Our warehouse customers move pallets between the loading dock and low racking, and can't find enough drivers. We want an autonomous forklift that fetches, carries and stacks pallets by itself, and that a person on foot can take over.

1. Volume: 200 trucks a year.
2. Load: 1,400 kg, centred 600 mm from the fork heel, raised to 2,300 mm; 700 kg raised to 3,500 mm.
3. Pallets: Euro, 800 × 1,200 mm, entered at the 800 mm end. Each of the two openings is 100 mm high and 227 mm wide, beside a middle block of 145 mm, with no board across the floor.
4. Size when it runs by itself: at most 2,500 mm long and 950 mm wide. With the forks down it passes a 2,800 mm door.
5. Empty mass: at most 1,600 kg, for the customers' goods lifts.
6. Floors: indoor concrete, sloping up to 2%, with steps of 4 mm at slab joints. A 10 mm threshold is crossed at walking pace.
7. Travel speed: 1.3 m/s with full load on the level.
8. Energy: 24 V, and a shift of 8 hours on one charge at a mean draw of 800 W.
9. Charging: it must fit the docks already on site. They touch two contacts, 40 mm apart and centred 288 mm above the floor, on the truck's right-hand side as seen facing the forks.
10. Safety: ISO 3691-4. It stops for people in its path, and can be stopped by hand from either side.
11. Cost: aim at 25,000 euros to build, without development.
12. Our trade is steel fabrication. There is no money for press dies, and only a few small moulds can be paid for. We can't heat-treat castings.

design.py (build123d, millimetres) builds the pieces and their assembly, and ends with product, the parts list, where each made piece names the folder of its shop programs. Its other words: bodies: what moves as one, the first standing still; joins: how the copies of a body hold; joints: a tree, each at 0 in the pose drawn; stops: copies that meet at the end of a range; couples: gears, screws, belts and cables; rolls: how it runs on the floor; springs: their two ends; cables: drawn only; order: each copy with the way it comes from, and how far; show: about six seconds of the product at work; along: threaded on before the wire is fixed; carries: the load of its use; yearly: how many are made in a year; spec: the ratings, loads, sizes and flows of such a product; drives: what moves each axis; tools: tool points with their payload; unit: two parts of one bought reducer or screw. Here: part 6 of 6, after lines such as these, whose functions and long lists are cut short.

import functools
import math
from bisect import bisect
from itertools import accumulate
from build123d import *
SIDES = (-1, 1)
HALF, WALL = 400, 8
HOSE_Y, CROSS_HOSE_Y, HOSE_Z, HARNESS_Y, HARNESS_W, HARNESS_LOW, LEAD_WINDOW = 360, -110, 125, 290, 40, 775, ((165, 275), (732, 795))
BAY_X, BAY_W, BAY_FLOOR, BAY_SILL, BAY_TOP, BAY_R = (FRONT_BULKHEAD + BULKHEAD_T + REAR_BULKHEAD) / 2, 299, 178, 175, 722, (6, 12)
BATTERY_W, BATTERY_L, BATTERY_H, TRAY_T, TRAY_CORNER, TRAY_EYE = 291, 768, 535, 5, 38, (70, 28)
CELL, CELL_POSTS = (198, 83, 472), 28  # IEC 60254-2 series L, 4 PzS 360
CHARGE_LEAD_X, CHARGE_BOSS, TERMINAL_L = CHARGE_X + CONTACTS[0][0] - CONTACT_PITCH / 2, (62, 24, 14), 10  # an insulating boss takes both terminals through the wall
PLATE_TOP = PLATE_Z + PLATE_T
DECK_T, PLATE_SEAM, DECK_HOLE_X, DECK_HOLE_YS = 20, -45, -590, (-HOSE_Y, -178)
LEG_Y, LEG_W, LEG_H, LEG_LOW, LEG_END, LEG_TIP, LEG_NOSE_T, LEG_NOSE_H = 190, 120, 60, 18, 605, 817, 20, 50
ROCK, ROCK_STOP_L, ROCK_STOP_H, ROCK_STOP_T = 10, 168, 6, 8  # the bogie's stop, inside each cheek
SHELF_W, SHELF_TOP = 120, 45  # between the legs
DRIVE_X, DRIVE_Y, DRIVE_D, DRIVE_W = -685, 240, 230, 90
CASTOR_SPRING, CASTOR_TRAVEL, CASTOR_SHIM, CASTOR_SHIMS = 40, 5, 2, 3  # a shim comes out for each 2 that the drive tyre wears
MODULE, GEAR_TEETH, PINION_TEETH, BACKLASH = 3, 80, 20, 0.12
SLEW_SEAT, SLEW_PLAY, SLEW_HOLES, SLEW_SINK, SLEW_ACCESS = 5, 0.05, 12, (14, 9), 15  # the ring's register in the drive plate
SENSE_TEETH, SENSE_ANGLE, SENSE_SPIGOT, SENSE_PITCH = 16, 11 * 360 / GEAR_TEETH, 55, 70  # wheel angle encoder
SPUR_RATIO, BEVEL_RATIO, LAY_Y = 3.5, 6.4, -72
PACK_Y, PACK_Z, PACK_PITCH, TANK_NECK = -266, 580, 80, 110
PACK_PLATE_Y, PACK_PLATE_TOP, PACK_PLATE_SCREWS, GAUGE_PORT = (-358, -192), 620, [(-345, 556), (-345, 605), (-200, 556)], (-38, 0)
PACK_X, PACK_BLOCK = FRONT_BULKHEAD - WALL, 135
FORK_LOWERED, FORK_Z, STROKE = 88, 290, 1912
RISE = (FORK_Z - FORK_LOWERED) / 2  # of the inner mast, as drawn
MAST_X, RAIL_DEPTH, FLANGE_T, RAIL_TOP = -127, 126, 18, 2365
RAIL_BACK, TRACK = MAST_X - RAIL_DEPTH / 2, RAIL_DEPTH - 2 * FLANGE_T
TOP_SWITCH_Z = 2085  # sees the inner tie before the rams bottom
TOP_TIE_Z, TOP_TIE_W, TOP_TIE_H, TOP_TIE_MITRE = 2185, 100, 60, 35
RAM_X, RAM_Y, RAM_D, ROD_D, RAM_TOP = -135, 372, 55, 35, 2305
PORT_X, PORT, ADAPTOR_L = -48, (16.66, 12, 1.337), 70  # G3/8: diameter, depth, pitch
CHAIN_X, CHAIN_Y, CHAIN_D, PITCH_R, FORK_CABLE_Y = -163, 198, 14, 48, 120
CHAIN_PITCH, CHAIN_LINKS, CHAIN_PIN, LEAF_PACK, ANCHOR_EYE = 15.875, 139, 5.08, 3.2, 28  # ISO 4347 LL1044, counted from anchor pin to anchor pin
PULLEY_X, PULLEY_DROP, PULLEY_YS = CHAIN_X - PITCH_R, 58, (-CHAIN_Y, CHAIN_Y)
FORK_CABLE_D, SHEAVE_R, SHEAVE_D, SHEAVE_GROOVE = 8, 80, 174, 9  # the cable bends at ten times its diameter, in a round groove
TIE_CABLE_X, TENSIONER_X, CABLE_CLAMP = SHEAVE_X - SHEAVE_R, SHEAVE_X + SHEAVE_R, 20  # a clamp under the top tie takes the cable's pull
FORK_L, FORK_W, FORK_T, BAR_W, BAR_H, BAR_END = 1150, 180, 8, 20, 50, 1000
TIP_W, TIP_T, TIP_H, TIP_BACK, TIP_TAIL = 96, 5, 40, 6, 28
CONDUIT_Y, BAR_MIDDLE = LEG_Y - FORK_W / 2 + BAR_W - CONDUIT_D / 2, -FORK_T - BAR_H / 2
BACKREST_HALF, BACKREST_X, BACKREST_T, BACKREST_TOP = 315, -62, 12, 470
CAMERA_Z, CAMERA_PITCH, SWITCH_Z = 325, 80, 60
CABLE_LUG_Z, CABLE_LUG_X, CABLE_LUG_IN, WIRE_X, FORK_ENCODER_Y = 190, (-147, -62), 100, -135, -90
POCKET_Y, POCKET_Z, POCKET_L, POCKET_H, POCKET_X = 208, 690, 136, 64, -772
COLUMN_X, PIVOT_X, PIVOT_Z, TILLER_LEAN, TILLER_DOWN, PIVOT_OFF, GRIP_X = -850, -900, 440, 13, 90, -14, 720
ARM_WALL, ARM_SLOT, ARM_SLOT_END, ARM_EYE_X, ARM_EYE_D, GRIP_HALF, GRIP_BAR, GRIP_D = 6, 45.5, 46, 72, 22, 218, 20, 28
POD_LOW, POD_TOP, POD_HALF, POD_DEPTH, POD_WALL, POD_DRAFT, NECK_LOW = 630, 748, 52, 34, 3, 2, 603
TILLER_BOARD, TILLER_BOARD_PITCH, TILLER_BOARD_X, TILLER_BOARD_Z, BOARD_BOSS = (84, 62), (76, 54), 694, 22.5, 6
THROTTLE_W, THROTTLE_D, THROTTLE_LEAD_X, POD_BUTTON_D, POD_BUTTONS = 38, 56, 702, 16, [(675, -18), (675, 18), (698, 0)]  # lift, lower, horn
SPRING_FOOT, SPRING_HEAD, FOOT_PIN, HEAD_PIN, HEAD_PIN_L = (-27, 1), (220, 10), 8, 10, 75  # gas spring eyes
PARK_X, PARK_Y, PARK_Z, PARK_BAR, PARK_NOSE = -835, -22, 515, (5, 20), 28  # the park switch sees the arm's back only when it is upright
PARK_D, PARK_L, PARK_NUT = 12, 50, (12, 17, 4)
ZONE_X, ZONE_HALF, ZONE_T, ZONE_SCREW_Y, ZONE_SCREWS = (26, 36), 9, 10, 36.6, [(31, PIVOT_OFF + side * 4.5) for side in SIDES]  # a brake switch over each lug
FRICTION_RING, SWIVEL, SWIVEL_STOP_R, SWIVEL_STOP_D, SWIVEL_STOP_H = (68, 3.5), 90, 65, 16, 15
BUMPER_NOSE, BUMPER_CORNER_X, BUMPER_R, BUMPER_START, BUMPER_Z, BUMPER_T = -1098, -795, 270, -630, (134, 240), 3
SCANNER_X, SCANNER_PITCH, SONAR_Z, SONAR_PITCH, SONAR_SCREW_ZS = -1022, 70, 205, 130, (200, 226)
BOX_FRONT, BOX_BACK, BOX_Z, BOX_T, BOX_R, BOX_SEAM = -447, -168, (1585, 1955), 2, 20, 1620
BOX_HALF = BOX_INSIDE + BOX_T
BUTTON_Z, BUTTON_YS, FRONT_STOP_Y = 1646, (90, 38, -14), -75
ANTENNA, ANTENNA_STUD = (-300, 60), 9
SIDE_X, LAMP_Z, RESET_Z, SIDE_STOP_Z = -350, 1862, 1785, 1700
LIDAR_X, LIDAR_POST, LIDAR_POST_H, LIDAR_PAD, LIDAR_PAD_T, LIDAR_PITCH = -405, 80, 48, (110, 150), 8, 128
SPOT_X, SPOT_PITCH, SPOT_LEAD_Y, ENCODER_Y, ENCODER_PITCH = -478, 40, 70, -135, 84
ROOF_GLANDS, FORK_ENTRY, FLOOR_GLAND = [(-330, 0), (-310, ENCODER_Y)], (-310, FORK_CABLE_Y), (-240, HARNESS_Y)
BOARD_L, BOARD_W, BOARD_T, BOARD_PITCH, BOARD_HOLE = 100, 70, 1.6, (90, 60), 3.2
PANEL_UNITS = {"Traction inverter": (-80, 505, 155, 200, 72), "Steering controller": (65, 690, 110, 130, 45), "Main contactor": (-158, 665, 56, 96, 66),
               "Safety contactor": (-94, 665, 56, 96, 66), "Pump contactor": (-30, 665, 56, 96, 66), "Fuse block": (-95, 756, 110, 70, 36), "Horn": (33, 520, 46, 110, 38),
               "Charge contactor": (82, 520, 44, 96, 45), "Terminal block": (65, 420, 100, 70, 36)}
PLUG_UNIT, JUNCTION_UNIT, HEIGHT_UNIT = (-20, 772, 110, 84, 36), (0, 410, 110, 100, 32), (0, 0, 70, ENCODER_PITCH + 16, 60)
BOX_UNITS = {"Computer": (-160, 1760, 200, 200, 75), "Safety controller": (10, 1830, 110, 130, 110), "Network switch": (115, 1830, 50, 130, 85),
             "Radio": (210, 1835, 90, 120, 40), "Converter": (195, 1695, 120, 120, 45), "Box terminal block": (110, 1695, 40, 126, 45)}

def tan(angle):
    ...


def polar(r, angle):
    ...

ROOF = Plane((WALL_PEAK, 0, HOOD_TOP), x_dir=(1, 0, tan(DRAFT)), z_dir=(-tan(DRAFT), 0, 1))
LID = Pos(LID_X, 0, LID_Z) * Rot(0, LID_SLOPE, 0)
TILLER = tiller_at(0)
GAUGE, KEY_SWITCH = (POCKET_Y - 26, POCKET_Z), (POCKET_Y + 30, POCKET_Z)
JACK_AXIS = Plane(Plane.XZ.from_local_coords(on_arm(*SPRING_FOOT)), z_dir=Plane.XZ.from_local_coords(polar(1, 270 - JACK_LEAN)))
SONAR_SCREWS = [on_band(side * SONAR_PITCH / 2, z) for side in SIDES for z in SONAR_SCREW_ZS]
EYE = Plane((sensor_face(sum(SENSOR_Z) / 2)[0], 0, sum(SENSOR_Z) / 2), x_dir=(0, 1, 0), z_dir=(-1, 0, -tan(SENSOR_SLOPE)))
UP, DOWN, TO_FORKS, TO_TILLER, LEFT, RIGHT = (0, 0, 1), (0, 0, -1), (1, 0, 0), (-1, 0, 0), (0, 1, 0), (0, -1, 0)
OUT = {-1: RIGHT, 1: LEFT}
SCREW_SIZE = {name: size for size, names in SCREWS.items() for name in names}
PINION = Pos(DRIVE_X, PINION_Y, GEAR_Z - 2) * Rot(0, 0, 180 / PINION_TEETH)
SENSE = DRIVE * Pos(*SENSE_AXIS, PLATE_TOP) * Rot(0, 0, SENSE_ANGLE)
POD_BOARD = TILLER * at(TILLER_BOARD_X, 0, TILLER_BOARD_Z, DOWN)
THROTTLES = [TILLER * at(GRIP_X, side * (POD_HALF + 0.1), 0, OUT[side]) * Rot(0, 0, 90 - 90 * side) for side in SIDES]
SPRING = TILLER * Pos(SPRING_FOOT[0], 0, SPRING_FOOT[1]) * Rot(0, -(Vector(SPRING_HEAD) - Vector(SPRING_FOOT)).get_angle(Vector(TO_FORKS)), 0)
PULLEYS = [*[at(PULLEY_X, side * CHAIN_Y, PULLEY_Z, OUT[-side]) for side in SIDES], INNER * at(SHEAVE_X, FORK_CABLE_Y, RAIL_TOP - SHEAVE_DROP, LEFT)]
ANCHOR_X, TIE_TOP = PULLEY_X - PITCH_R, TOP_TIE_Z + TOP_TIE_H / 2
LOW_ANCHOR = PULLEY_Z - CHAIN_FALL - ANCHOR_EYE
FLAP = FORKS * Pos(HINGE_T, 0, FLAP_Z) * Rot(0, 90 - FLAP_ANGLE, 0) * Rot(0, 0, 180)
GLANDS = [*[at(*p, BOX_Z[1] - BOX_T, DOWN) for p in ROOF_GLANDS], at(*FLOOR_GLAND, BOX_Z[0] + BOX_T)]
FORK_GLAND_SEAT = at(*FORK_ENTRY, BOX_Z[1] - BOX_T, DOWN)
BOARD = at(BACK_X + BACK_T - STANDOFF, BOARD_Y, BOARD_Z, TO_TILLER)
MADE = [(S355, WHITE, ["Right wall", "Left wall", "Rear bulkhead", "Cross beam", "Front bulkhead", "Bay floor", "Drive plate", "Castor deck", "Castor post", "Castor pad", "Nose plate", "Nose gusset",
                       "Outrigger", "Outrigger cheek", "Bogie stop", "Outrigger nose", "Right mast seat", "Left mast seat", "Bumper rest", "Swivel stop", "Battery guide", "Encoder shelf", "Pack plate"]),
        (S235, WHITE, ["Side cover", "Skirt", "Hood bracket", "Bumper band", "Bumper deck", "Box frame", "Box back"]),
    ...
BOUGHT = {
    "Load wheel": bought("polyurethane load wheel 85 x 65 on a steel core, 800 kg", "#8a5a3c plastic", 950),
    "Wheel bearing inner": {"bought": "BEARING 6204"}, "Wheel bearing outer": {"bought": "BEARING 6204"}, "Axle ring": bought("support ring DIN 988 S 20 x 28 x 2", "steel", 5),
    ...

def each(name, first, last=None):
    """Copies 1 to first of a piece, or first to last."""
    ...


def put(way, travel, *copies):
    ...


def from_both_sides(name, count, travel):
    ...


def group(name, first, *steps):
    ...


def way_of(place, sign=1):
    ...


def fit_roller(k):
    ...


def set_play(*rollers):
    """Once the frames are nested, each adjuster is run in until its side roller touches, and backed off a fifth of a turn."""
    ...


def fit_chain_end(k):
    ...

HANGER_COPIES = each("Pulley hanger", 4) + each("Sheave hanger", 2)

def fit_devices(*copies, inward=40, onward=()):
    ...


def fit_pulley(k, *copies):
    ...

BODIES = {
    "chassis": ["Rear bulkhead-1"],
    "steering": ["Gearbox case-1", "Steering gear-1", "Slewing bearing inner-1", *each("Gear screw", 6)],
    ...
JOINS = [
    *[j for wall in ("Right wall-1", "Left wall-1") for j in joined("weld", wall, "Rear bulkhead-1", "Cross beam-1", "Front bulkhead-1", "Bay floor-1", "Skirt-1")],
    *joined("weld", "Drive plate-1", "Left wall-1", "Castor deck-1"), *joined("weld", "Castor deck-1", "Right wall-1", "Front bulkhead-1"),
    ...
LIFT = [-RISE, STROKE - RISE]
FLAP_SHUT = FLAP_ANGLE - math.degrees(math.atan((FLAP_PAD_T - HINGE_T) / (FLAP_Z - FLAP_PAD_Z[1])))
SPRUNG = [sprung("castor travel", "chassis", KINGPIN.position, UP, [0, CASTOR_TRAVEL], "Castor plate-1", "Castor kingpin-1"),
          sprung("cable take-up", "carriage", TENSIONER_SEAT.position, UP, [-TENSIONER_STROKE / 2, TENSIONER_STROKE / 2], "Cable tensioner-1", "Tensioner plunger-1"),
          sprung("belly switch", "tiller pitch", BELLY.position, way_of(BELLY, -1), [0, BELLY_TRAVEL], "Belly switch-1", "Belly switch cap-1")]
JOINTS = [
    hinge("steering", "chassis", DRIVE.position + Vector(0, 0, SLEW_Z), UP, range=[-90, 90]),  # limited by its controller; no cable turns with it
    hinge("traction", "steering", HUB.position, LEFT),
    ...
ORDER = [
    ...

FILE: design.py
    group("castor", "Castor plate-1, Castor kingpin-1, Castor fork-1, Castor wheel-1, Castor wheel-2", *[put(UP, 10, shim) for shim in each("Castor shim", CASTOR_SHIMS)]),
    put(DOWN, 250, "@castor"), put(DOWN, 40, *each("Castor bolt", 4)),
    put(DOWN, 330, "Slewing bearing inner-1", "Slewing bearing outer-1"), put(DOWN, 50, *each("Slewing ring screw", SLEW_HOLES)),
    group("drive unit", "Gearbox case-1, Gearbox input-1, Gearbox layshaft-1, Gearbox output-1", put(LEFT, 80, "Drive wheel-1"), put(LEFT, 60, *each("Wheel bolt", 5)),
          put(UP, 60, "Steering gear-1")),
    put(DOWN, 330, "@drive unit"), put(UP, 90, *each("Gear screw", 6)),
    put(UP, 550, "Wheel angle encoder-1", "Wheel angle pinion-1"), put(UP, 60, *each("Encoder screw", 5, 6)),
    put(TO_TILLER, 100, "Controller panel-1"), put(TO_TILLER, 25, *each("Controller panel screw", 4)),
    put(TO_TILLER, 80, *[f"{name}-1" for name in PANEL_UNITS]), put(TO_TILLER, 80, *each("Controller screw", 20)),
    put(UP, 500, "Traction motor stator-1", "Traction motor rotor-1"), put(UP, 40, *each("Traction motor screw", 4)),
    put(UP, 80, "Traction brake-1"), put(UP, 60, *each("Brake screw", 3)), put(UP, 30, "Traction encoder-1"), put(UP, 30, *each("Encoder screw", 2)),
    group("steering drive", "Steering motor-1, Steering motor shaft-1", put(Plane(PINION).x_dir, 20, "Pinion key-1"), put(DOWN, 50, "Steering pinion-1"),
          put(DOWN, 10, "Pinion washer-1"), put(DOWN, 25, "Pinion screw-1")),
    put(UP, 550, "@steering drive"), put(UP, 40, *each("Steering motor screw", 4)),
    group("power pack", "Power pack-1, Oil tank-1", put(TO_TILLER, 20, "Pressure sensor-1"), put(TO_FORKS, 20, "Pack plate-1"), put(TO_FORKS, 40, *each("Power pack screw", 2))),
    {"put": ["@power pack"], "path": [(0, 0, 5), (-250, 0, 0)]}, put(TO_TILLER, 30, *each("Pack plate screw", 3)),
    put(TO_FORKS, 50, "Supply plug-1"), put(TO_FORKS, 50, *each("Plug screw", 2)),
    put(RIGHT, 30, "Charging plate-1", *each("Charging contact", 2)), put(RIGHT, 30, *each("Charging plate screw", 2)),
    group("column weldment", "Tiller column-1", put(UP, 30, "Turret base-1"), put(DOWN, 20, "Swivel stop-3"), put(UP, 30, "Tiller stop-1"), *from_both_sides("Tiller lug", 2, 40),
          put(DOWN, 40, "Tiller toe-1"), put(UP, 30, "Park bracket-1"), put(DOWN, 125, "Friction ring-1")),
    group("park switch", "Park switch-1", put(TO_TILLER, 45, "Park switch nut-2")),
    group("column", "Column housing-1", put(DOWN, 25, "Column bearing inner-1", "Column bearing outer-1"), put(UP, 25, "Column bearing inner-2", "Column bearing outer-2"),
          put(UP, 130, "@column weldment"), put(DOWN, 25, "Column circlip-1"), put(DOWN, 30, "Tiller encoder-1"), put(DOWN, 30, *each("Encoder screw", 3, 4))),
    put(UP, 130, "@column"), put(UP, 50, *each("Column screw", 4)), put(TO_FORKS, 40, "@park switch"), put(TO_TILLER, 35, "Park switch nut-1"),
    put(UP, 140, "Turret cover-1"), *from_both_sides("Turret screw", 2, 30),
    *[group(f"anchor {k}", f"Chain anchor-{k}", *fit_chain_end(k)) for k in (1, 2)],
    group("outer mast", "Mast tie-1", put(TO_FORKS, 30, "Right outer rail-1", "Left outer rail-1"), put(TO_TILLER, 30, "Mast tie-2", "Wide tie-1", "Top tie-1"),
          put(UP, 100, "@anchor 1"), put(UP, 100, "@anchor 2"), put(UP, 20, "Tie grommet-1"), put(DOWN, 35, *each("Anchor washer", 2), "Cable clamp-1"), put(DOWN, 30, *each("Anchor nut", 2)),
          put(DOWN, 20, *each("Anchor nut", 5, 6))),
    group("top beam", "Top beam-1", put(DOWN, 30, "Beam rib-1"), put(DOWN, 90, *HANGER_COPIES)),
    *[group(f"inner rail {k}", f"Inner web-{k}", put(OUT[side], 20, f"Roller stub-{k}"), put(TO_TILLER, 20, f"Inner flange-{k}"), put(TO_FORKS, 20, f"Inner flange-{k + 2}"),
            put(OUT[-side], 20, f"Carriage catch-{k}")) for k, side in enumerate(SIDES, 1)],
    *[group(f"fork {k}", f"{name} grooved fork bar-1", put(OUT[side], 20, f"Fork conduit-{k}"), put(UP, 250, f"Fork plate-{k}"), put(OUT[side], 30, f"Fork bar-{k}"), put(DOWN, 60, f"Fork tip-{k}"))
      for k, side, name in ((1, -1, "Right"), (2, 1, "Left"))],
    *[group(f"anchor {k}", f"Chain anchor-{k}", *fit_chain_end(k), put(DOWN, 65, f"Anchor nut-{k + 6}")) for k in (3, 4)],
    group("carriage", "Heel plate-1", put(TO_FORKS, 20, "Flap pad-1"), put(TO_TILLER, 30, *each("Heel post", 2)), put(DOWN, 300, "@fork 1"), put(DOWN, 300, "@fork 2"),
          put(TO_TILLER, 50, *each("Heel bar", 2)),
          put(TO_TILLER, 50, *each("Carriage cheek", 2)), put(TO_FORKS, 70, "Backrest-1"), put(RIGHT, 20, "Roller stub-3", "Roller stub-5"),
          put(LEFT, 20, "Roller stub-4", "Roller stub-6"), *from_both_sides("Chain lug", 2, 20),
          put(TO_TILLER, 60, *each("Cable lug", 2)), *[step for k in range(3, 7) for step in fit_roller(k)],
          put(UP, 60, "@anchor 3"), put(UP, 60, "@anchor 4"), put(DOWN, 35, *each("Anchor nut", 3, 4)), put(DOWN, 25, *each("Anchor nut", 7, 8)),
          put(TO_FORKS, 60, *each("Fork photocell", 2), "Pallet switch-1"), put(TO_TILLER, 50, *each("Sensor nut", 3)),
          put(DOWN, 30, "Cable tensioner-1", "Tensioner plunger-1"), put(UP, 20, "Sensor nut-4"), put(TO_TILLER, 120, "Junction box-1"), put(TO_TILLER, 40, *each("Junction box screw", 2)),
          put(TO_FORKS, 30, "Flap hinge base-1", "Flap hinge leaf-1"), put(TO_FORKS, 25, *each("Flap hinge screw", 2)), put(way_of(FLAP), 20, "Pallet flap-1"),
          put(way_of(FLAP), 20, *each("Flap screw", 2)), put(TO_FORKS, 60, "Pallet camera-1"), put(TO_TILLER, 30, *each("Pallet camera screw", 2))),
    group("inner mast", "Inner tie-1", put(RIGHT, 30, "@inner rail 1"), put(LEFT, 30, "@inner rail 2"), put(UP, 100, "@top beam"), *fit_roller(1), *fit_roller(2),
          *[step for k in (1, 2) for step in fit_pulley(k, f"Chain pulley-{k}", f"Chain pulley hub-{k}")], *fit_pulley(3, "Cable pulley-1"), put(DOWN, 700, "@carriage"),
          *set_play(3, 4, 5, 6)),
    *[group(f"top roller {k}", f"Top stub-{k}", *fit_roller(k + 6)) for k in (1, 2)],
    group("mast", "@outer mast", put(UP, 2300, "@inner mast"), *[{"put": [f"@top roller {k}"], "path": [(0, 0, 95), (0, side * 200, 0)]} for k, side in enumerate(SIDES, 1)],
          *from_both_sides("Top stub screw", 8, 45), *set_play(1, 2, 7, 8),
          *[put(OUT[side], 80, f"Lift cylinder barrel-{k}", f"Lift cylinder rod-{k}") for k, side in enumerate(SIDES, 1)],
          put(UP, 60, *each("Ram bolt", 2)), *from_both_sides("Ram clamp", 2, 70), *from_both_sides("Clamp screw", 4, 25), *from_both_sides("Rail screw", 2, 20)),
    put(UP, 800, "@mast"), {"put": each("Beam bolt", 2), "path": [(-80, 0, 0), (0, 0, 120)]}, put(TO_TILLER, 45, *each("Mast bolt", 6)),
    *from_both_sides("Ram set screw", 2, 30), {"put": each("Port adaptor", 2), "path": [(-60, 0, 0), (0, 0, -150)]},
    put(RIGHT, 70, "Right ram shield-1"), put(LEFT, 70, "Left ram shield-1"), *from_both_sides("Shield screw", 6, 20),
    put(TO_TILLER, 100, "Height encoder-1", "Top switch-1"), put(UP, 20, *each("Height encoder screw", 2)),
    put(LEFT, 800, "Battery tray-1", "Battery cells-1"), put(UP, 150, "Bay keeper-1"), put(LEFT, 25, *each("Keeper screw", 2)),
    put(TO_TILLER, 30, "Lid hinge base-1", "Lid hinge leaf-1"), put(TO_TILLER, 30, "Lid hinge base-2", "Lid hinge leaf-2"), put(TO_FORKS, 20, *each("Lid hinge screw", 4)),
    group("lid", "Bay lid-1", put(way_of(LID, -1), 50, *each("Lid rib", 2))), put(UP, 80, "@lid"), put(way_of(LID), 10, *each("Cover washer", 3, 6)), put(way_of(LID), 20, *each("Lid screw", 4)),
    group("hood", "Hood-1", *fit_devices("Emergency stop button-1", "Battery gauge-1", "Key switch-1")),
    {"put": ["@hood"], "path": [[0, 0, 12], [0, 0, 600]]}, put(ROOF.z_dir, 10, *each("Cover washer", 2)), put(ROOF.z_dir, 20, *each("Hood screw", 2)),
    group("head back", "Tiller head back-1", put(way_of(TILLER, -1), 25, *each("Lift button", 2), "Horn button-1"), put(way_of(TILLER), 40, *each("Button nut", 3))),
    *[group(f"throttle {k}", f"Throttle hub-{k}, Throttle-{k}", put(Plane(place).x_dir, 25, f"Throttle set screw-{k}")) for k, place in enumerate(THROTTLES, 1)],
    group("tiller head", "Tiller head front-1", put(way_of(POD_BOARD), 35, "Tiller board-1"), put(way_of(POD_BOARD), 35, *each("Tiller board screw", 4)),
          put(way_of(POD_BOARD), 40, "Belly switch-1", "Belly switch cap-1"), put(way_of(POD_BOARD), 40, "Grip bar-1"), put(way_of(POD_BOARD), 40, "@head back"), put(way_of(POD_BOARD), 50, *each("Tiller head screw", 2)),
          put(RIGHT, 170, "@throttle 1"), put(LEFT, 170, "@throttle 2"), *from_both_sides("Grip", 2, 130)),
    group("tiller", "Tiller arm-1", *from_both_sides("Tiller bush", 2, 20), put(-Plane(SPRING).x_dir, 270, "Gas spring-1"), put(LEFT, 80, "Upper eye pin-1"),
          put(way_of(TILLER, -1), 40, *each("Brake switch", 2)), *from_both_sides("Brake switch screw", 4, 25),
          put(Plane(TILLER).x_dir, 150, "@tiller head"), *from_both_sides("Grip screw", 2, 60)),
    put(Plane(TILLER).x_dir + way_of(TILLER), 150, "@tiller"), put(TO_TILLER, 70, *each("Tiller washer", 2)),
    put(LEFT, 90, "Tiller pin-1"), *from_both_sides("Tiller circlip", 2, 8), put(JACK_AXIS.z_dir, 30, "Jack screw-1"), put(LEFT, 70, "Lower eye pin-1"),
    group("bumper", "Bumper band-1", put(UP, 20, "Bumper deck-1"), put(TO_FORKS, 30, "Ultrasonic sensor-1"),
          *[put(plane.z_dir, 20, f"Ultrasonic screw-{k}") for k, plane in enumerate(SONAR_SCREWS, 1)], put(DOWN, 120, "Safety scanner-1"), put(UP, 20, *each("Scanner screw", 2))),
    put(TO_TILLER, 320, "@bumper"), *from_both_sides("Bumper screw", 4, 25), put(UP, 20, *each("Bumper deck screw", 4)),
    put(TO_TILLER, 500, "Front safety edge-1"), *from_both_sides("Side safety edge", 2, 30),
    put(TO_TILLER, 20, "Mast guard-1"), put(TO_TILLER, 10, *each("Cover washer", 7, 12)), put(TO_TILLER, 20, *each("Harness clip", 3)), put(TO_TILLER, 100, *each("Guard screw", 6)),
    group("sensor head", "Sensor cowl-1", put(DOWN, 140, "Sensor tray-1"), put(UP, 20, "Head post-1"), put(UP, 20, "Head pad-1"),
          {"put": ["Head grommet-1"], "path": [(0, 0, -60), (-130, 0, 0)]}, put(DOWN, 15, "Head grommet-2"), put(UP, 15, "Head grommet-3"), *from_both_sides("Cowl screw", 6, 20)),
    put(TO_TILLER, 50, "@sensor head"), put(TO_TILLER, 25, *each("Sensor head screw", 4)), put(EYE.z_dir, 50, "Obstacle camera-1"), put(EYE.z_dir, 20, *each("Obstacle camera screw", 2)),
    put(UP, 30, "Spot lamp-1", "Spot lens-1"), put(UP, 20, *each("Spot lamp screw", 2)), put(UP, 30, "Navigation lidar-1", "Lidar window-1"), put(UP, 20, *each("Laser screw", 2)),
    group("front panel", "Front panel-1", put(TO_TILLER, 50, "Touch screen-1", "Screen glass-1"), put(TO_FORKS, 50, *each("Screen screw", 4)),
          *fit_devices("Emergency stop button-2", *each("Push button", 3))),
    group("control box", "Box shell-1", put(DOWN, 20, "Box floor-1"), put(TO_FORKS, 100, "Box back-1"), put(TO_TILLER, 20, "Box frame-1"), put(TO_FORKS, 20, *each("Standoff", 4)),
          put(LEFT, 20, "Earth screw-1"), {"put": ["Earth nut-1"], "path": [(0, -120, 0), (0, 0, 30), (-220, 0, 0)]},
          *[{"put": [copy], "path": [way_of(place, 65), (0, -place.position.Y / 4, 0), (-250, 0, 0)]}
            for copy, place in zip([*each("Cable gland", 3), "Fork cable gland-1"], [*GLANDS, FORK_GLAND_SEAT])],
          put(UP, 10, *each("Gland nut", 2), "Fork gland nut-1"), put(DOWN, 10, "Gland nut-3"), put(TO_TILLER, 250, *[f"{name}-1" for name in BOX_UNITS], "Interface board-1"),
          put(TO_TILLER, 250, *each("Electronics screw", 14), *each("Board screw", 4)),
          *fit_devices(*each("Emergency stop button", 3, 4), "Push button-4", *each("Signal lamp", 2), inward=120, onward=[(-200, 0, 0)]),
          *fit_devices("Antenna-1", inward=20, onward=[(-60, 0, 0), (0, 0, -60), (-150, 0, 0)]),
          put(TO_TILLER, 60, "@front panel"), put(TO_TILLER, 20, *each("Front panel screw", 4))),
    *from_both_sides("Box shim", 6, 70), put(TO_TILLER, 60, "@control box"), *from_both_sides("Box screw", 6, 20)]


def cable(d, finish, *corners, body="chassis"):
    """A cable along straight runs with round bends. A corner may name its own body after x, y and z."""
    points = [Vector(c[:3]) for c in corners]
    bodies = [c[3] if len(c) > 3 else body for c in corners]
    legs = [b - a for a, b in zip(points, points[1:])]
    ways = [leg.normalized() for leg in legs]
    through = [[bodies[0], points[0], ways[0]]]
    for k in range(1, len(legs)):
        room = [leg.length * (0.95 if n in (0, len(legs) - 1) else 0.49) for n, leg in ((k - 1, legs[k - 1]), (k, legs[k]))]
        back = min(4 * d * tan(ways[k - 1].get_angle(ways[k]) / 2) + 1, *room)
        through += [[bodies[k], points[k] - ways[k - 1] * back, ways[k - 1]], [bodies[k], points[k] + ways[k] * back, ways[k]]]
    return {"d": d, "finish": finish, "through": through + [[bodies[-1], points[-1], ways[-1]]]}


def reeved(d, finish, pulley, r, fixed, moving):
    """Runs from the outer mast over a pulley of the inner mast to the carriage."""
    x, y, z = pulley.position
    over = [["inner mast", (x - polar(r, a)[0], y, z + polar(r, a)[1]), (polar(1, a)[1], 0, polar(1, a)[0])] for a in range(0, 181, 45)]
    return {"d": d, "finish": finish, "through": cable(d, finish, *fixed)["through"] + over + cable(d, finish, *moving, body="carriage")["through"]}


def in_tiller(*corners):
    """Corners of a cable, given in the tiller's own frame."""
    return [(*(TILLER * Pos(corner)).position, "tiller pitch") for corner in corners]


RED, RUBBER, GREY = "red rubber", "black rubber", "grey rubber"
UNDER_FORK, STUD_Y, STUD_Z, CHAIN_END = FORK_Z + BAR_MIDDLE, PACK_Y + 20, PACK_Z + 238, ANCHOR_EYE + CHAIN_PITCH
HOSE_END, CHARGE_END, JUNCTION_LOW = RAM_X + PORT_X - ADAPTOR_L, CHARGE_BOSS[2] + TERMINAL_L - HALF, FORK_Z + JUNCTION_UNIT[1] - JUNCTION_UNIT[3] / 2 + 17
POLE_X, POLE_Y, POLE_Z = BAY_X - CELL[1] / 2 + 55, 4 * CELL[1], BAY_FLOOR + TRAY_T + CELL[2] + CELL_POSTS
BOARD_FACE, POD_FACE = BOARD.position.X - BOARD_T, TILLER_BOARD_Z - BOARD_T
# Supply rails
#   24 V power, 250 A peak: battery, supply plug, main fuse, main and safety contactors in series, then traction inverter and pump contactor; the pump returns through the inverter's chopper; 35 mm2. It lifts only when standing
#   24 V steering, 40 A: safety contactor, steering fuse, steering controller, and back to the inverter's minus stud; 6 mm2
#   24 V charging, 100 A: charging plate, charge contactor, charging fuse, and back from the inverter's minus stud; 25 mm2. The contacts are dead unless docked
#   24 V control, 10 A: control fuse, key switch, terminal block, tiller board, mast harness, converter; minus comes from the inverter. It reaches 32 V on charge
#   24 V isolated, 8 A: converter to radio and box terminal block; from there to computer with screen, interface board, safety controller, network switch, sensor head and fork cable
# Drivers and inputs
#   traction motor: inverter U, V, W; its encoder: the inverter's encoder input; its brake: terminal block, with a safety output in series with the inverter's brake output
#   steering motor with its encoder: steering controller; tiller encoder: terminal block, then steering controller
#   throttles, lift and horn buttons and the belly switch's reversing contact: tiller board, on the CAN bus through the terminal block
#   pump motor: the inverter's chopper, which ramps it and lets it creep, behind the pump contactor; lowering valve, pump and charge contactor coils: inverter outputs, fed through the safety controller
#   signal lamps, spot lamp and horn: interface board outputs; push buttons: its inputs; both boards, both motor controllers and the computer share the CAN bus
#   lidar and obstacle camera: network switch, and 24 V from the box terminal block
#   pallet camera: junction box, hybrid fork cable, box terminal block; from there the camera to the network switch, the other three to the safety controller
# Safety controller; what lies in the chassis reaches it through both terminal blocks and the harness's two 25-core cables
#   stop buttons, safety edges (plugged end to end) and safety scanner: channel A drops the main contactor, channel B the safety contactor, and either the brake coil and the lowering valve
#   both contactors' mirror contacts, in the four-core leads of their coils: one that has not closed after a stop bars the restart
#   both brake switches and the belly switch's two NC contacts, on their own cable: an open, earthed or disagreeing channel brakes the truck
#   key selector: manual mutes the scanner and needs the tiller on its cam; automatic needs both channels of the park switch, which open within 3 degrees of upright
#   traction encoder's second channel and wheel angle encoder: choose the scanner's field, watch standstill while lifting, and allow 0.3 m/s forks first or with the forks over 290
#   loads are carried at 290 or lower, where the top beam is still under the lidar's scan plane; above that the lidar keeps 220 degrees or more, and the pallet camera guides the docking
#   fork encoder against twice the mast's height encoder: 20 apart is a slack or worn chain, and stops lowering and travel
#   pressure sensor with the fork height: drops the pump contactor at the load chart, 1400 kg to 2600, 1100 kg to 3200, 800 kg to the top
CABLES = [
    *[reeved(CHAIN_D, "blackened steel", pulley, PITCH_R, [(ANCHOR_X, y, TIE_TOP + CHAIN_END + up) for up in (0, 14)], [(CHAIN_X, y, LOW_ANCHOR + CHAIN_END + up) for up in (14, 0)])
      for y, pulley in zip(PULLEY_YS, PULLEYS)],
    cable(1, "steel", (RAIL_BACK - TOP_TIE_W / 2, ENCODER_Y, TIE_TOP + 60), (RAIL_BACK - TOP_TIE_W / 2, ENCODER_Y, RAIL_TOP + RISE, "inner mast")),
    cable(1, "steel", (WIRE_X, -FORK_CABLE_Y, SHELF_TOP + HEIGHT_UNIT[4]), (WIRE_X, -FORK_CABLE_Y, FORK_Z + CABLE_LUG_Z, "carriage")),
    cable(13, RUBBER, (-590, PACK_Y - 58, PACK_Z), (-590, -HOSE_Y, PACK_Z), (-590, -HOSE_Y, HOSE_Z), (-480, -HOSE_Y, HOSE_Z), (-340, -RAM_Y, HOSE_Z), (HOSE_END, -RAM_Y, HOSE_Z)),
    cable(13, RUBBER, (-590, PACK_Y + 58, PACK_Z), (-590, DECK_HOLE_YS[1], PACK_Z), (-590, DECK_HOLE_YS[1], 280), (-590, CROSS_HOSE_Y, 220), (-590, CROSS_HOSE_Y, HOSE_Z), (-400, CROSS_HOSE_Y, HOSE_Z),
          (-400, RAM_Y, HOSE_Z), (HOSE_END, RAM_Y, HOSE_Z)),
    # power
    cable(11, RED, (POLE_X, -POLE_Y, POLE_Z), (POLE_X, -POLE_Y, 772), (POLE_X, -50, 772), (-499, -50, 772)),
    cable(11, RUBBER, (POLE_X, POLE_Y, POLE_Z), (POLE_X, POLE_Y, 772), (POLE_X, 10, 772), (-499, 10, 772)),

    cable(11, RED, (-508, 35, 782), (-508, 215, 782), (-640, 215, 782), (-640, -67, 756), (-589, -67, 756)),
    cable(11, RUBBER, (-508, 35, 762), (-508, 215, 762), (-670, 215, 762), (-670, 20, 710), (-670, -15, 505), (-625, -15, 505)),
    cable(11, RED, (-589, -122, 756), (-665, -122, 756), (-665, -172, 665), (-619, -172, 665)),
    *[cable(11, RED, (-615, y, 665), (-615, y + 24, 665)) for y in (-138, -74)],
    cable(11, RED, (-619, -80, 665), (-670, -80, 665), (-670, -145, 505), (-625, -145, 505)),
    cable(11, RED, (-619, -16, 665), (-705, -16, 665), (-705, -120, STUD_Z), (-654, STUD_Y, STUD_Z)),
    cable(11, RUBBER, (-625, -41, 505), (-715, -41, 505), (-715, -160, 845), (-608, -205, 845), (-598, STUD_Y, STUD_Z + 6)),
    *[cable(10, "orange rubber", (-605, -2.5, z), (-605, 205, z)) for z in (529, 542, 555)],
    cable(8, RED, (CHARGE_LEAD_X, CHARGE_END, 308), (CHARGE_LEAD_X, -200, 308), (-600, -10, 296), (-600, -10, 385), (-630, 20, 420), (-630, 71, 500), (-598, 71, 517)),
    cable(8, RED, (-598, 93, 517), (-634, 93, 480), (-634, 30, 460), (-690, -55, 460), (-690, -80, 740), (-589, -72, 752)),
    cable(8, RUBBER, (CHARGE_LEAD_X, CHARGE_END, 268), (CHARGE_LEAD_X, -200, 268), (-600, 8, 282), (-600, 8, 440), (-622, 0, 480), (-620, -12, 502)),
    cable(5, RED, (-614, -80, 671), (-614, -80, 718), (-570, -80, 718), (-570, -80, 738)), cable(5, RED, (-564, -40, 748), (-564, -15, 748), (-564, 10, 728)),
    cable(5, RUBBER, (-621, -15, 511), (-621, 25, 660), (-588, 25, 660)),
    # drive compartment
    cable(8, "orange rubber", (-598, 90, 660), (-685, 90, 660), (-685, 90, 572)),
    cable(5, GREY, (-598, 60, 650), (-640, 60, 650), (-660, 80, 560)),
    cable(5, RUBBER, (-584, 110, 438), (-584, 110, 590), (-610, 150, 610), (-650, 205, 610)),
    cable(5, GREY, (-608, -2.5, 574), (-612, 150, 640), (-665, 219, 640)),
    cable(5, RUBBER, (-607, -157.5, 570), (-607, -175, 570), (-715, -200, PACK_Z), (-715, PACK_Y + 18, PACK_Z)),
    cable(4, GREY, (PACK_X - PACK_BLOCK - 45, PACK_Y + GAUGE_PORT[0], PACK_Z), (-758, PACK_Y + GAUGE_PORT[0], PACK_Z), (-758, -170, PACK_Z), (-740, -100, 410), (-625, 37, 410), (-589, 37, 410)),
    cable(4, GREY, (-656, DRIVE_Y, 640), (-575, DRIVE_Y, 640), (-575, 165, 600), (-582, 165, 432), (-582, 115, 432)),
    cable(4, GREY, (SENSE.position.X, SENSE.position.Y, PLATE_TOP + 45), (SENSE.position.X, SENSE.position.Y, 424), (-582, 280, 424), (-582, 115, 412)),
    cable(4, GREY, (WIRE_X, FORK_ENCODER_Y + 35, 65), (WIRE_X, 0, 65), (-593, 0, 65), (-593, 0, 365), (-580, 66, 402)),
    cable(4, GREY, (-595, -30, 588), (-595, -30, 634)),
    *[cable(4, "yellow rubber", (x, y, 634), (x, y, 612), (x, 4, 612), (x, 4, 460), (x, 22, 438)) for x, y in ((-566, -144), (-580, -80))],
    cable(6, GREY, (-572, -2.5, 430), (-572, 15, 430)), cable(5, GREY, (-570, 110, 438), (-570, 110, 642)),
    *[cable(4, GREY, (-575, y, 438), (-575, y, z)) for y, z in ((40, 482), (82, 489))],
    cable(5, RED, (-572, -40, 756), (-572, 4, 756), (-572, 4, 470), (-572, 22, 438)),
    cable(5, GREY, (-588, 0, 848), (-588, 0, 810), (-575, 130, 810), (-575, 130, 430), (-575, 115, 430)),
    *[cable(5, GREY, (-738, y, POCKET_Z), (-650, y, POCKET_Z), (x, 142, POCKET_Z), (x, 142, z), (x, 115, z)) for (y, _), x, z in ((GAUGE, -580, 422), (KEY_SWITCH, -570, 414))],
    # tiller and bumper
    cable(5, GREY, (-821, 0, 274), (-585, 0, 270), (-585, 0, 365), (-572, 30, 402)),
    # the CAN cable from the board, and the safety cable from the belly switch, each with slack for the pitch
    *[cable(5, finish, *in_tiller(*start, (657, side * 2.5, 0), (560, side * 2.5, 0), (340, side * 20, 4), (215, side * 20, 0), (115, side * 20, -4), (ARM_EYE_X + 3, side * 3, -12), (ARM_EYE_X + 3, side * 3, -42)),
            *[(x, side * 3, z, "tiller swivel") for x, z in ((-833, 505), (-833, 575), (-795, 575), (-795, 455), (COLUMN_X + 2, 455))],
            (COLUMN_X + 2, side * 3, 245), (-578, 5 + side * 3, 245), (-578, 5 + side * 3, 365), (-572, 42 + side * 3, 402))
      for side, finish, start in ((1, GREY, [(657, 2.5, POD_FACE)]), (-1, "yellow rubber", [(POD_TOP - 9, -8, -6), (POD_TOP - 16, -14, -14), (702, -14, -14), (680, -2.5, 0)]))],
    *[cable(3, "yellow rubber", *in_tiller((ZONE_X[1], side * 15, -12), (ARM_EYE_X - 3, side * 3, -12), (ARM_EYE_X - 3, side * 3, -42)),
            *[(x, side * y, z, "tiller swivel") for x, y, z in ((-833, 9, 500), (-833, 9, 570), (-795, 9, 570), (-795, 9, 460), (COLUMN_X - 3, 2, 460))],
            (COLUMN_X - 3, side * 2, 238), (-573, side * 2 - 3, 238), (-573, side * 2 - 3, 365), (-564, 42 + side * 2, 402)) for side in SIDES],
    cable(3, "yellow rubber", *[(*corner, "tiller swivel") for corner in ((PARK_X - PARK_NOSE + PARK_L, PARK_Y, PARK_Z), (-798, PARK_Y, PARK_Z), (-798, PARK_Y, 485), (-815, 0, 470), (COLUMN_X - 6, 0, 470))],
          (COLUMN_X - 6, 0, 231), (-573, 4, 231), (-573, 4, 365), (-564, 48, 402)),
    *[cable(3, GREY, *in_tiller(*lead, (*plug, 8), (*plug, POD_FACE))) for lead, plug in (
        *[([(THROTTLE_LEAD_X, side * POD_HALF, 0), (THROTTLE_LEAD_X, side * 26, 0)], (x, -24)) for side, x in zip(SIDES, (686, 670))],
        *[([(*button, 16 - POD_DEPTH), (*button, -8)], (x, 26)) for button, x in zip(POD_BUTTONS, (693, 696, 699))], ([(POD_TOP - 9, 0, 6), (POD_TOP - 16, 0, 13), (706, -10, 13)], (701, -24)))],
    cable(6, GREY, (SCANNER_X + 51, 0, SONAR_Z), (-578, -8, SONAR_Z), (-578, -8, 365), (-572, 54, 402)),
    cable(4, GREY, (-1078, 65, 214), (-960, 70, 214), (-950, 8, 212), (-586, 16, 212), (-586, 16, 365), (-572, 78, 402)),
    cable(4, GREY, (BUMPER_NOSE, 0, 149), (-1080, 0, 149), (-1080, -70, 160), (-960, -70, 198), (-950, -8, 198), (-586, -16, 198), (-586, -16, 365), (-572, 90, 402)),
    # mast harness: power, and two 25-core cables with the CAN bus and one safety channel each
    *[cable(7, finish, (x, 115, 406), (x, turn, 406), (x, turn, 744), (-360, turn, 744), (-290, y, HARNESS_LOW + 10), (-201, y, HARNESS_LOW + 10), (-201, y, 1480), (*gland, 1540), (*gland, z), *end)
      for finish, x, y, turn, gland, z, end in ((RUBBER, -572, HARNESS_Y - 7, 232, (FLOOR_GLAND[0], HARNESS_Y - 4.5), 1680, [(-240, 255, 1680)]),
                                                (GREY, -572, HARNESS_Y, 242, (FLOOR_GLAND[0] - 4, HARNESS_Y + 2), 1645, [(-290, 270, 1660), (-290, 115, 1660), (-257, 115, 1660)]),
                                                (GREY, -580, HARNESS_Y + 7, 252, (FLOOR_GLAND[0] + 4, HARNESS_Y + 2), 1660, [(-290, 280, 1675), (-290, 115, 1675), (-257, 115, 1675)]))],
    # sensor head and forks
    *[cable(5, GREY, *start, (ROOF_GLANDS[0][0], y, 2200), (ROOF_GLANDS[0][0], y, 1915), *end) for start, y, end in (
        ([(LIDAR_X, 0, 2341), (LIDAR_X, 0, 2250)], 0, [(-280, 105, 1915), (-280, 105, 1878)]), ([(-446, 5, 2236), (-380, 5, 2236)], 5, [(-270, 125, 1915), (-270, 125, 1878)]),
        ([(-535, 36, 2362), (SPOT_X, SPOT_LEAD_Y, 2362), (SPOT_X, SPOT_LEAD_Y, 2265), (-400, SPOT_LEAD_Y, 2265)], -5, [(-345, -5, 1890), (-345, 10, 1722), (BOARD_FACE, 10, 1722)]))],
    cable(5, GREY, (-275, ENCODER_Y, 2245), (-310, ENCODER_Y, 2245), (-310, ENCODER_Y, 1915), (-305, -15, 1915), (-305, -15, 1878)),
    *[cable(4, RED, *start, (ROOF_GLANDS[0][0] + side * 5, 0, 2200), (ROOF_GLANDS[0][0] + side * 5, 0, 1905), (-335, 102 + side * 4, 1905), (-335, 102 + side * 4, 1730), (-257, 102 + side * 4, 1730))
      for side, start in ((-1, [(-446, -8, 2236), (-385, -8, 2236)]), (1, [(LIDAR_X + 5, 0, 2341), (LIDAR_X + 5, 0, 2255)]))],
    cable(4, GREY, (-209, ENCODER_Y, TOP_SWITCH_Z), (-305, ENCODER_Y, TOP_SWITCH_Z), (-305, ENCODER_Y, 1925), (-290, -30, 1925), (-290, -30, 1878)),
    reeved(FORK_CABLE_D, GREY, PULLEYS[2], SHEAVE_R,
           [(-257, FORK_CABLE_Y, 1715), (*FORK_ENTRY, 1715), (*FORK_ENTRY, 2000), (TIE_CABLE_X, FORK_CABLE_Y, 2090), (TIE_CABLE_X, FORK_CABLE_Y, TIE_TOP + 20)],
           [(TENSIONER_X, y, z) for y, z in ((FORK_CABLE_Y, 530), (FORK_CABLE_Y, FORK_Z - 20), (40, FORK_Z - 20), (40, JUNCTION_LOW))]),
    *[cable(4, GREY, (1094, side * LEG_Y, FORK_Z - FORK_T - TIP_H / 2), (1070, side * LEG_Y, UNDER_FORK), (1020, side * CONDUIT_Y, UNDER_FORK), (-80, side * CONDUIT_Y, UNDER_FORK),
            (-80, side * 22, UNDER_FORK), (-80, side * 22, JUNCTION_LOW), body="carriage") for side in SIDES],
    cable(4, GREY, (-50, 0, FORK_Z + SWITCH_Z), (-86, 0, FORK_Z + SWITCH_Z), (-86, -40, 560), (-86, -40, JUNCTION_LOW), body="carriage"),
    cable(6, GREY, (BACKREST_X + BACKREST_T, 0, FORK_Z + CAMERA_Z), (-84, 0, FORK_Z + CAMERA_Z), (-84, 0, JUNCTION_LOW), body="carriage"),
    # control box; first from its terminal block to converter, network switch and safety controller
    cable(5, RED, (-257, 157, 1695), (-280, 157, 1695), (-280, 122, 1695), (-257, 122, 1695)),
    cable(6, GREY, (-245, 105, 1741), (-245, 105, 1782)), cable(4, RED, (-230, 115, 1741), (-230, 115, 1782)),
    *[cable(d, finish, (-257, 100, z), (x, 100, z), (x, 45, z), (x, 45, 1782)) for d, finish, x, z in ((9, "yellow rubber", -305, 1690), (4, RED, -290, 1705))],
    cable(6, GREY, (-410, -80, 1790), (-287, -100, 1790)), cable(6, GREY, (-260, -60, 1820), (-260, -45, 1820)), cable(6, GREY, (-260, 65, 1830), (-260, 90, 1830)),
    cable(6, GREY, (-235, 140, 1835), (-235, 165, 1835)), cable(6, GREY, (-275, -60, 1750), (-275, 115, 1750), (-275, 115, 1782)),
    cable(5, RED, (-240, 200, 1738), (-240, 200, 1792)), cable(5, RED, (-235, 90, 1681), (-235, 72, 1681), (BOARD_FACE, 72, 1681)), cable(5, RED, (-252, 90, 1735), (-252, -60, 1735)),
    cable(4, GREY, (BOARD_FACE, -2, 1695), (-238, -2, 1695), (-238, -60, 1695)), cable(4, GREY, (BOARD_FACE, 20, 1705), (-260, 20, 1705), (-260, 20, 1782)),
    cable(4, RUBBER, (*ANTENNA, BOX_Z[1] - ANTENNA_STUD), (*ANTENNA, 1900), (ANTENNA[0], 240, 1900), (ANTENNA[0], 240, 1860), (-252, 240, 1860)),
    *[cable(4, GREY, (SIDE_X, side * (BOX_HALF - 34), LAMP_Z), (SIDE_X, side * 200, LAMP_Z), (SIDE_X, 40 + side * 12, 1722), (BOARD_FACE, 40 + side * 12, 1722)) for side in SIDES],
    *[cable(4, "yellow rubber", (SIDE_X, side * (BOX_HALF - 34), SIDE_STOP_Z), (SIDE_X - 15, side * 200, SIDE_STOP_Z), (SIDE_X - 15, side * 30, 1810), (-322, side * 30, 1810)) for side in SIDES],
    cable(4, "yellow rubber", (-416, FRONT_STOP_Y, BUTTON_Z), (-380, FRONT_STOP_Y, BUTTON_Z), (-380, -15, 1795), (-322, -15, 1795)),
    *[cable(4, GREY, (-416, y, BUTTON_Z), (-300, y / 3 + 20, 1668), (BOARD_FACE, y / 3 + 20, 1668)) for y in BUTTON_YS],
    cable(4, GREY, (SIDE_X, BOX_HALF - 34, RESET_Z), (SIDE_X, 50, 1840), (-322, 50, 1840))]

product = {
    "name": "Driverless pallet stacker, 1.4 t",
    "yearly": 200,
    "pieces": {**{name: {"folder": name.lower().replace(" ", "_"), "material": material, "finish": finish} for material, finish, names in MADE for name in names},
               **BOUGHT, **{name: {"bought": size} for name, size in SCREW_SIZE.items()}},
    "bodies": BODIES,
    "joins": JOINS,
    "joints": JOINTS,
    "stops": [*[{"joint": "lift", "at": end, "between": ["Lift cylinder rod-1", "Lift cylinder barrel-1"]} for end in LIFT],
              *[{"joint": "tiller pitch", "at": end, "between": ["Tiller arm-1", stop]} for end, stop in ((0, "Tiller stop-1"), (TILLER_DOWN, "Tiller toe-1"))],
              *[{"joint": "tiller swivel", "at": side * SWIVEL, "between": ["Swivel stop-3", f"Swivel stop-{k}"]} for k, side in enumerate(SIDES, 1)],
              *[{"joint": f"bogie {k}", "at": side * ROCK, "between": [f"Bogie link-{2 * k}", f"Bogie stop-{2 * k}"]} for k in (1, 2) for side in SIDES],
              *[{"joint": slide["name"], "at": end, "between": slide["holds_by"]} for slide in SPRUNG for end in slide["range"]],
              {"joint": "pallet flap", "at": FLAP_SHUT, "between": ["Pallet flap-1", "Flap pad-1"]},
              {"joint": "lid", "at": 0, "between": ["Bay lid-1", "Left wall-1"]}],
    "couples": [{"follows": "pinion", "drive": "steering", "ratio": -GEAR_TEETH / PINION_TEETH, "between": ["Steering pinion-1", "Steering gear-1"]},
                {"follows": "wheel angle", "drive": "steering", "ratio": -GEAR_TEETH / SENSE_TEETH, "between": ["Wheel angle pinion-1", "Steering gear-1"]},
                {"follows": "layshaft", "drive": "traction", "ratio": BEVEL_RATIO, "between": ["Gearbox layshaft-1", "Gearbox output-1"], "unit": True},
                {"follows": "traction rotor", "drive": "layshaft", "ratio": -SPUR_RATIO, "between": ["Gearbox input-1", "Gearbox layshaft-1"], "unit": True},
                {"follows": "forks", "drive": "lift", "ratio": 1, "cable": True}],
    "springs": [{"copy": "Gas spring-1", "from": ["tiller swivel", (TILLER * Pos(SPRING_FOOT[0], 0, SPRING_FOOT[1])).position],
                 "to": ["tiller pitch", (TILLER * Pos(SPRING_HEAD[0], 0, SPRING_HEAD[1])).position]}],
    "rolls": {"along": TO_FORKS, "driven_by": "traction",
              "wheels": [["traction", "Drive wheel-1"], *[[f"castor wheel {k}", f"Castor wheel-{k}"] for k in (1, 2)], *[[f"load wheel {k}", f"Load wheel-{k}"] for k in range(1, 5)]]},
    "drives": [{"joint": "traction", "by": ["Traction motor stator-1", "Traction motor rotor-1"], "rated": 102, "peak": 320, "speed": 750, "brake": True, "with": "steering"},
               {"joint": "steering", "by": ["Steering motor-1", "Steering motor shaft-1"], "rated": 170, "peak": 400, "speed": 60},
               # both rams at 180 and 200 bar; their brake is the check valve with the closed lowering valve
               {"joint": "lift", "by": ["Lift cylinder barrel-1", "Lift cylinder rod-1"], "rated": 34600, "peak": 38400, "speed": 85, "brake": True}],
    "tools": [{"on": "Fork plate-1", "at": (600, 0, FORK_Z), "payload_kg": 1400}],
    "carries": [{"on": each("Fork plate", 2), "newtons": 13734}],
    "cables": CABLES,
    "order": ORDER,
    "show": [{"move": {"lift": -RISE}, "seconds": 1}, {"move": {"traction": 500}, "seconds": 1.5}, {"move": {"lift": 50, "pallet flap": FLAP_SHUT}, "seconds": 1},
             {"move": {"traction": 0}, "seconds": 1.5}, {"move": {"steering": 75}, "seconds": 1}, {"move": {"steering": 0}, "seconds": 1},
             {"move": {"lift": 1000}, "seconds": 2.5}, {"move": {"lift": 0, "pallet flap": 0}, "seconds": 2}],
    "spec": {"grams": 1345000, "size": [2266, 842, None], "volts": 24, "watts": 800, "run_hours": 8}}
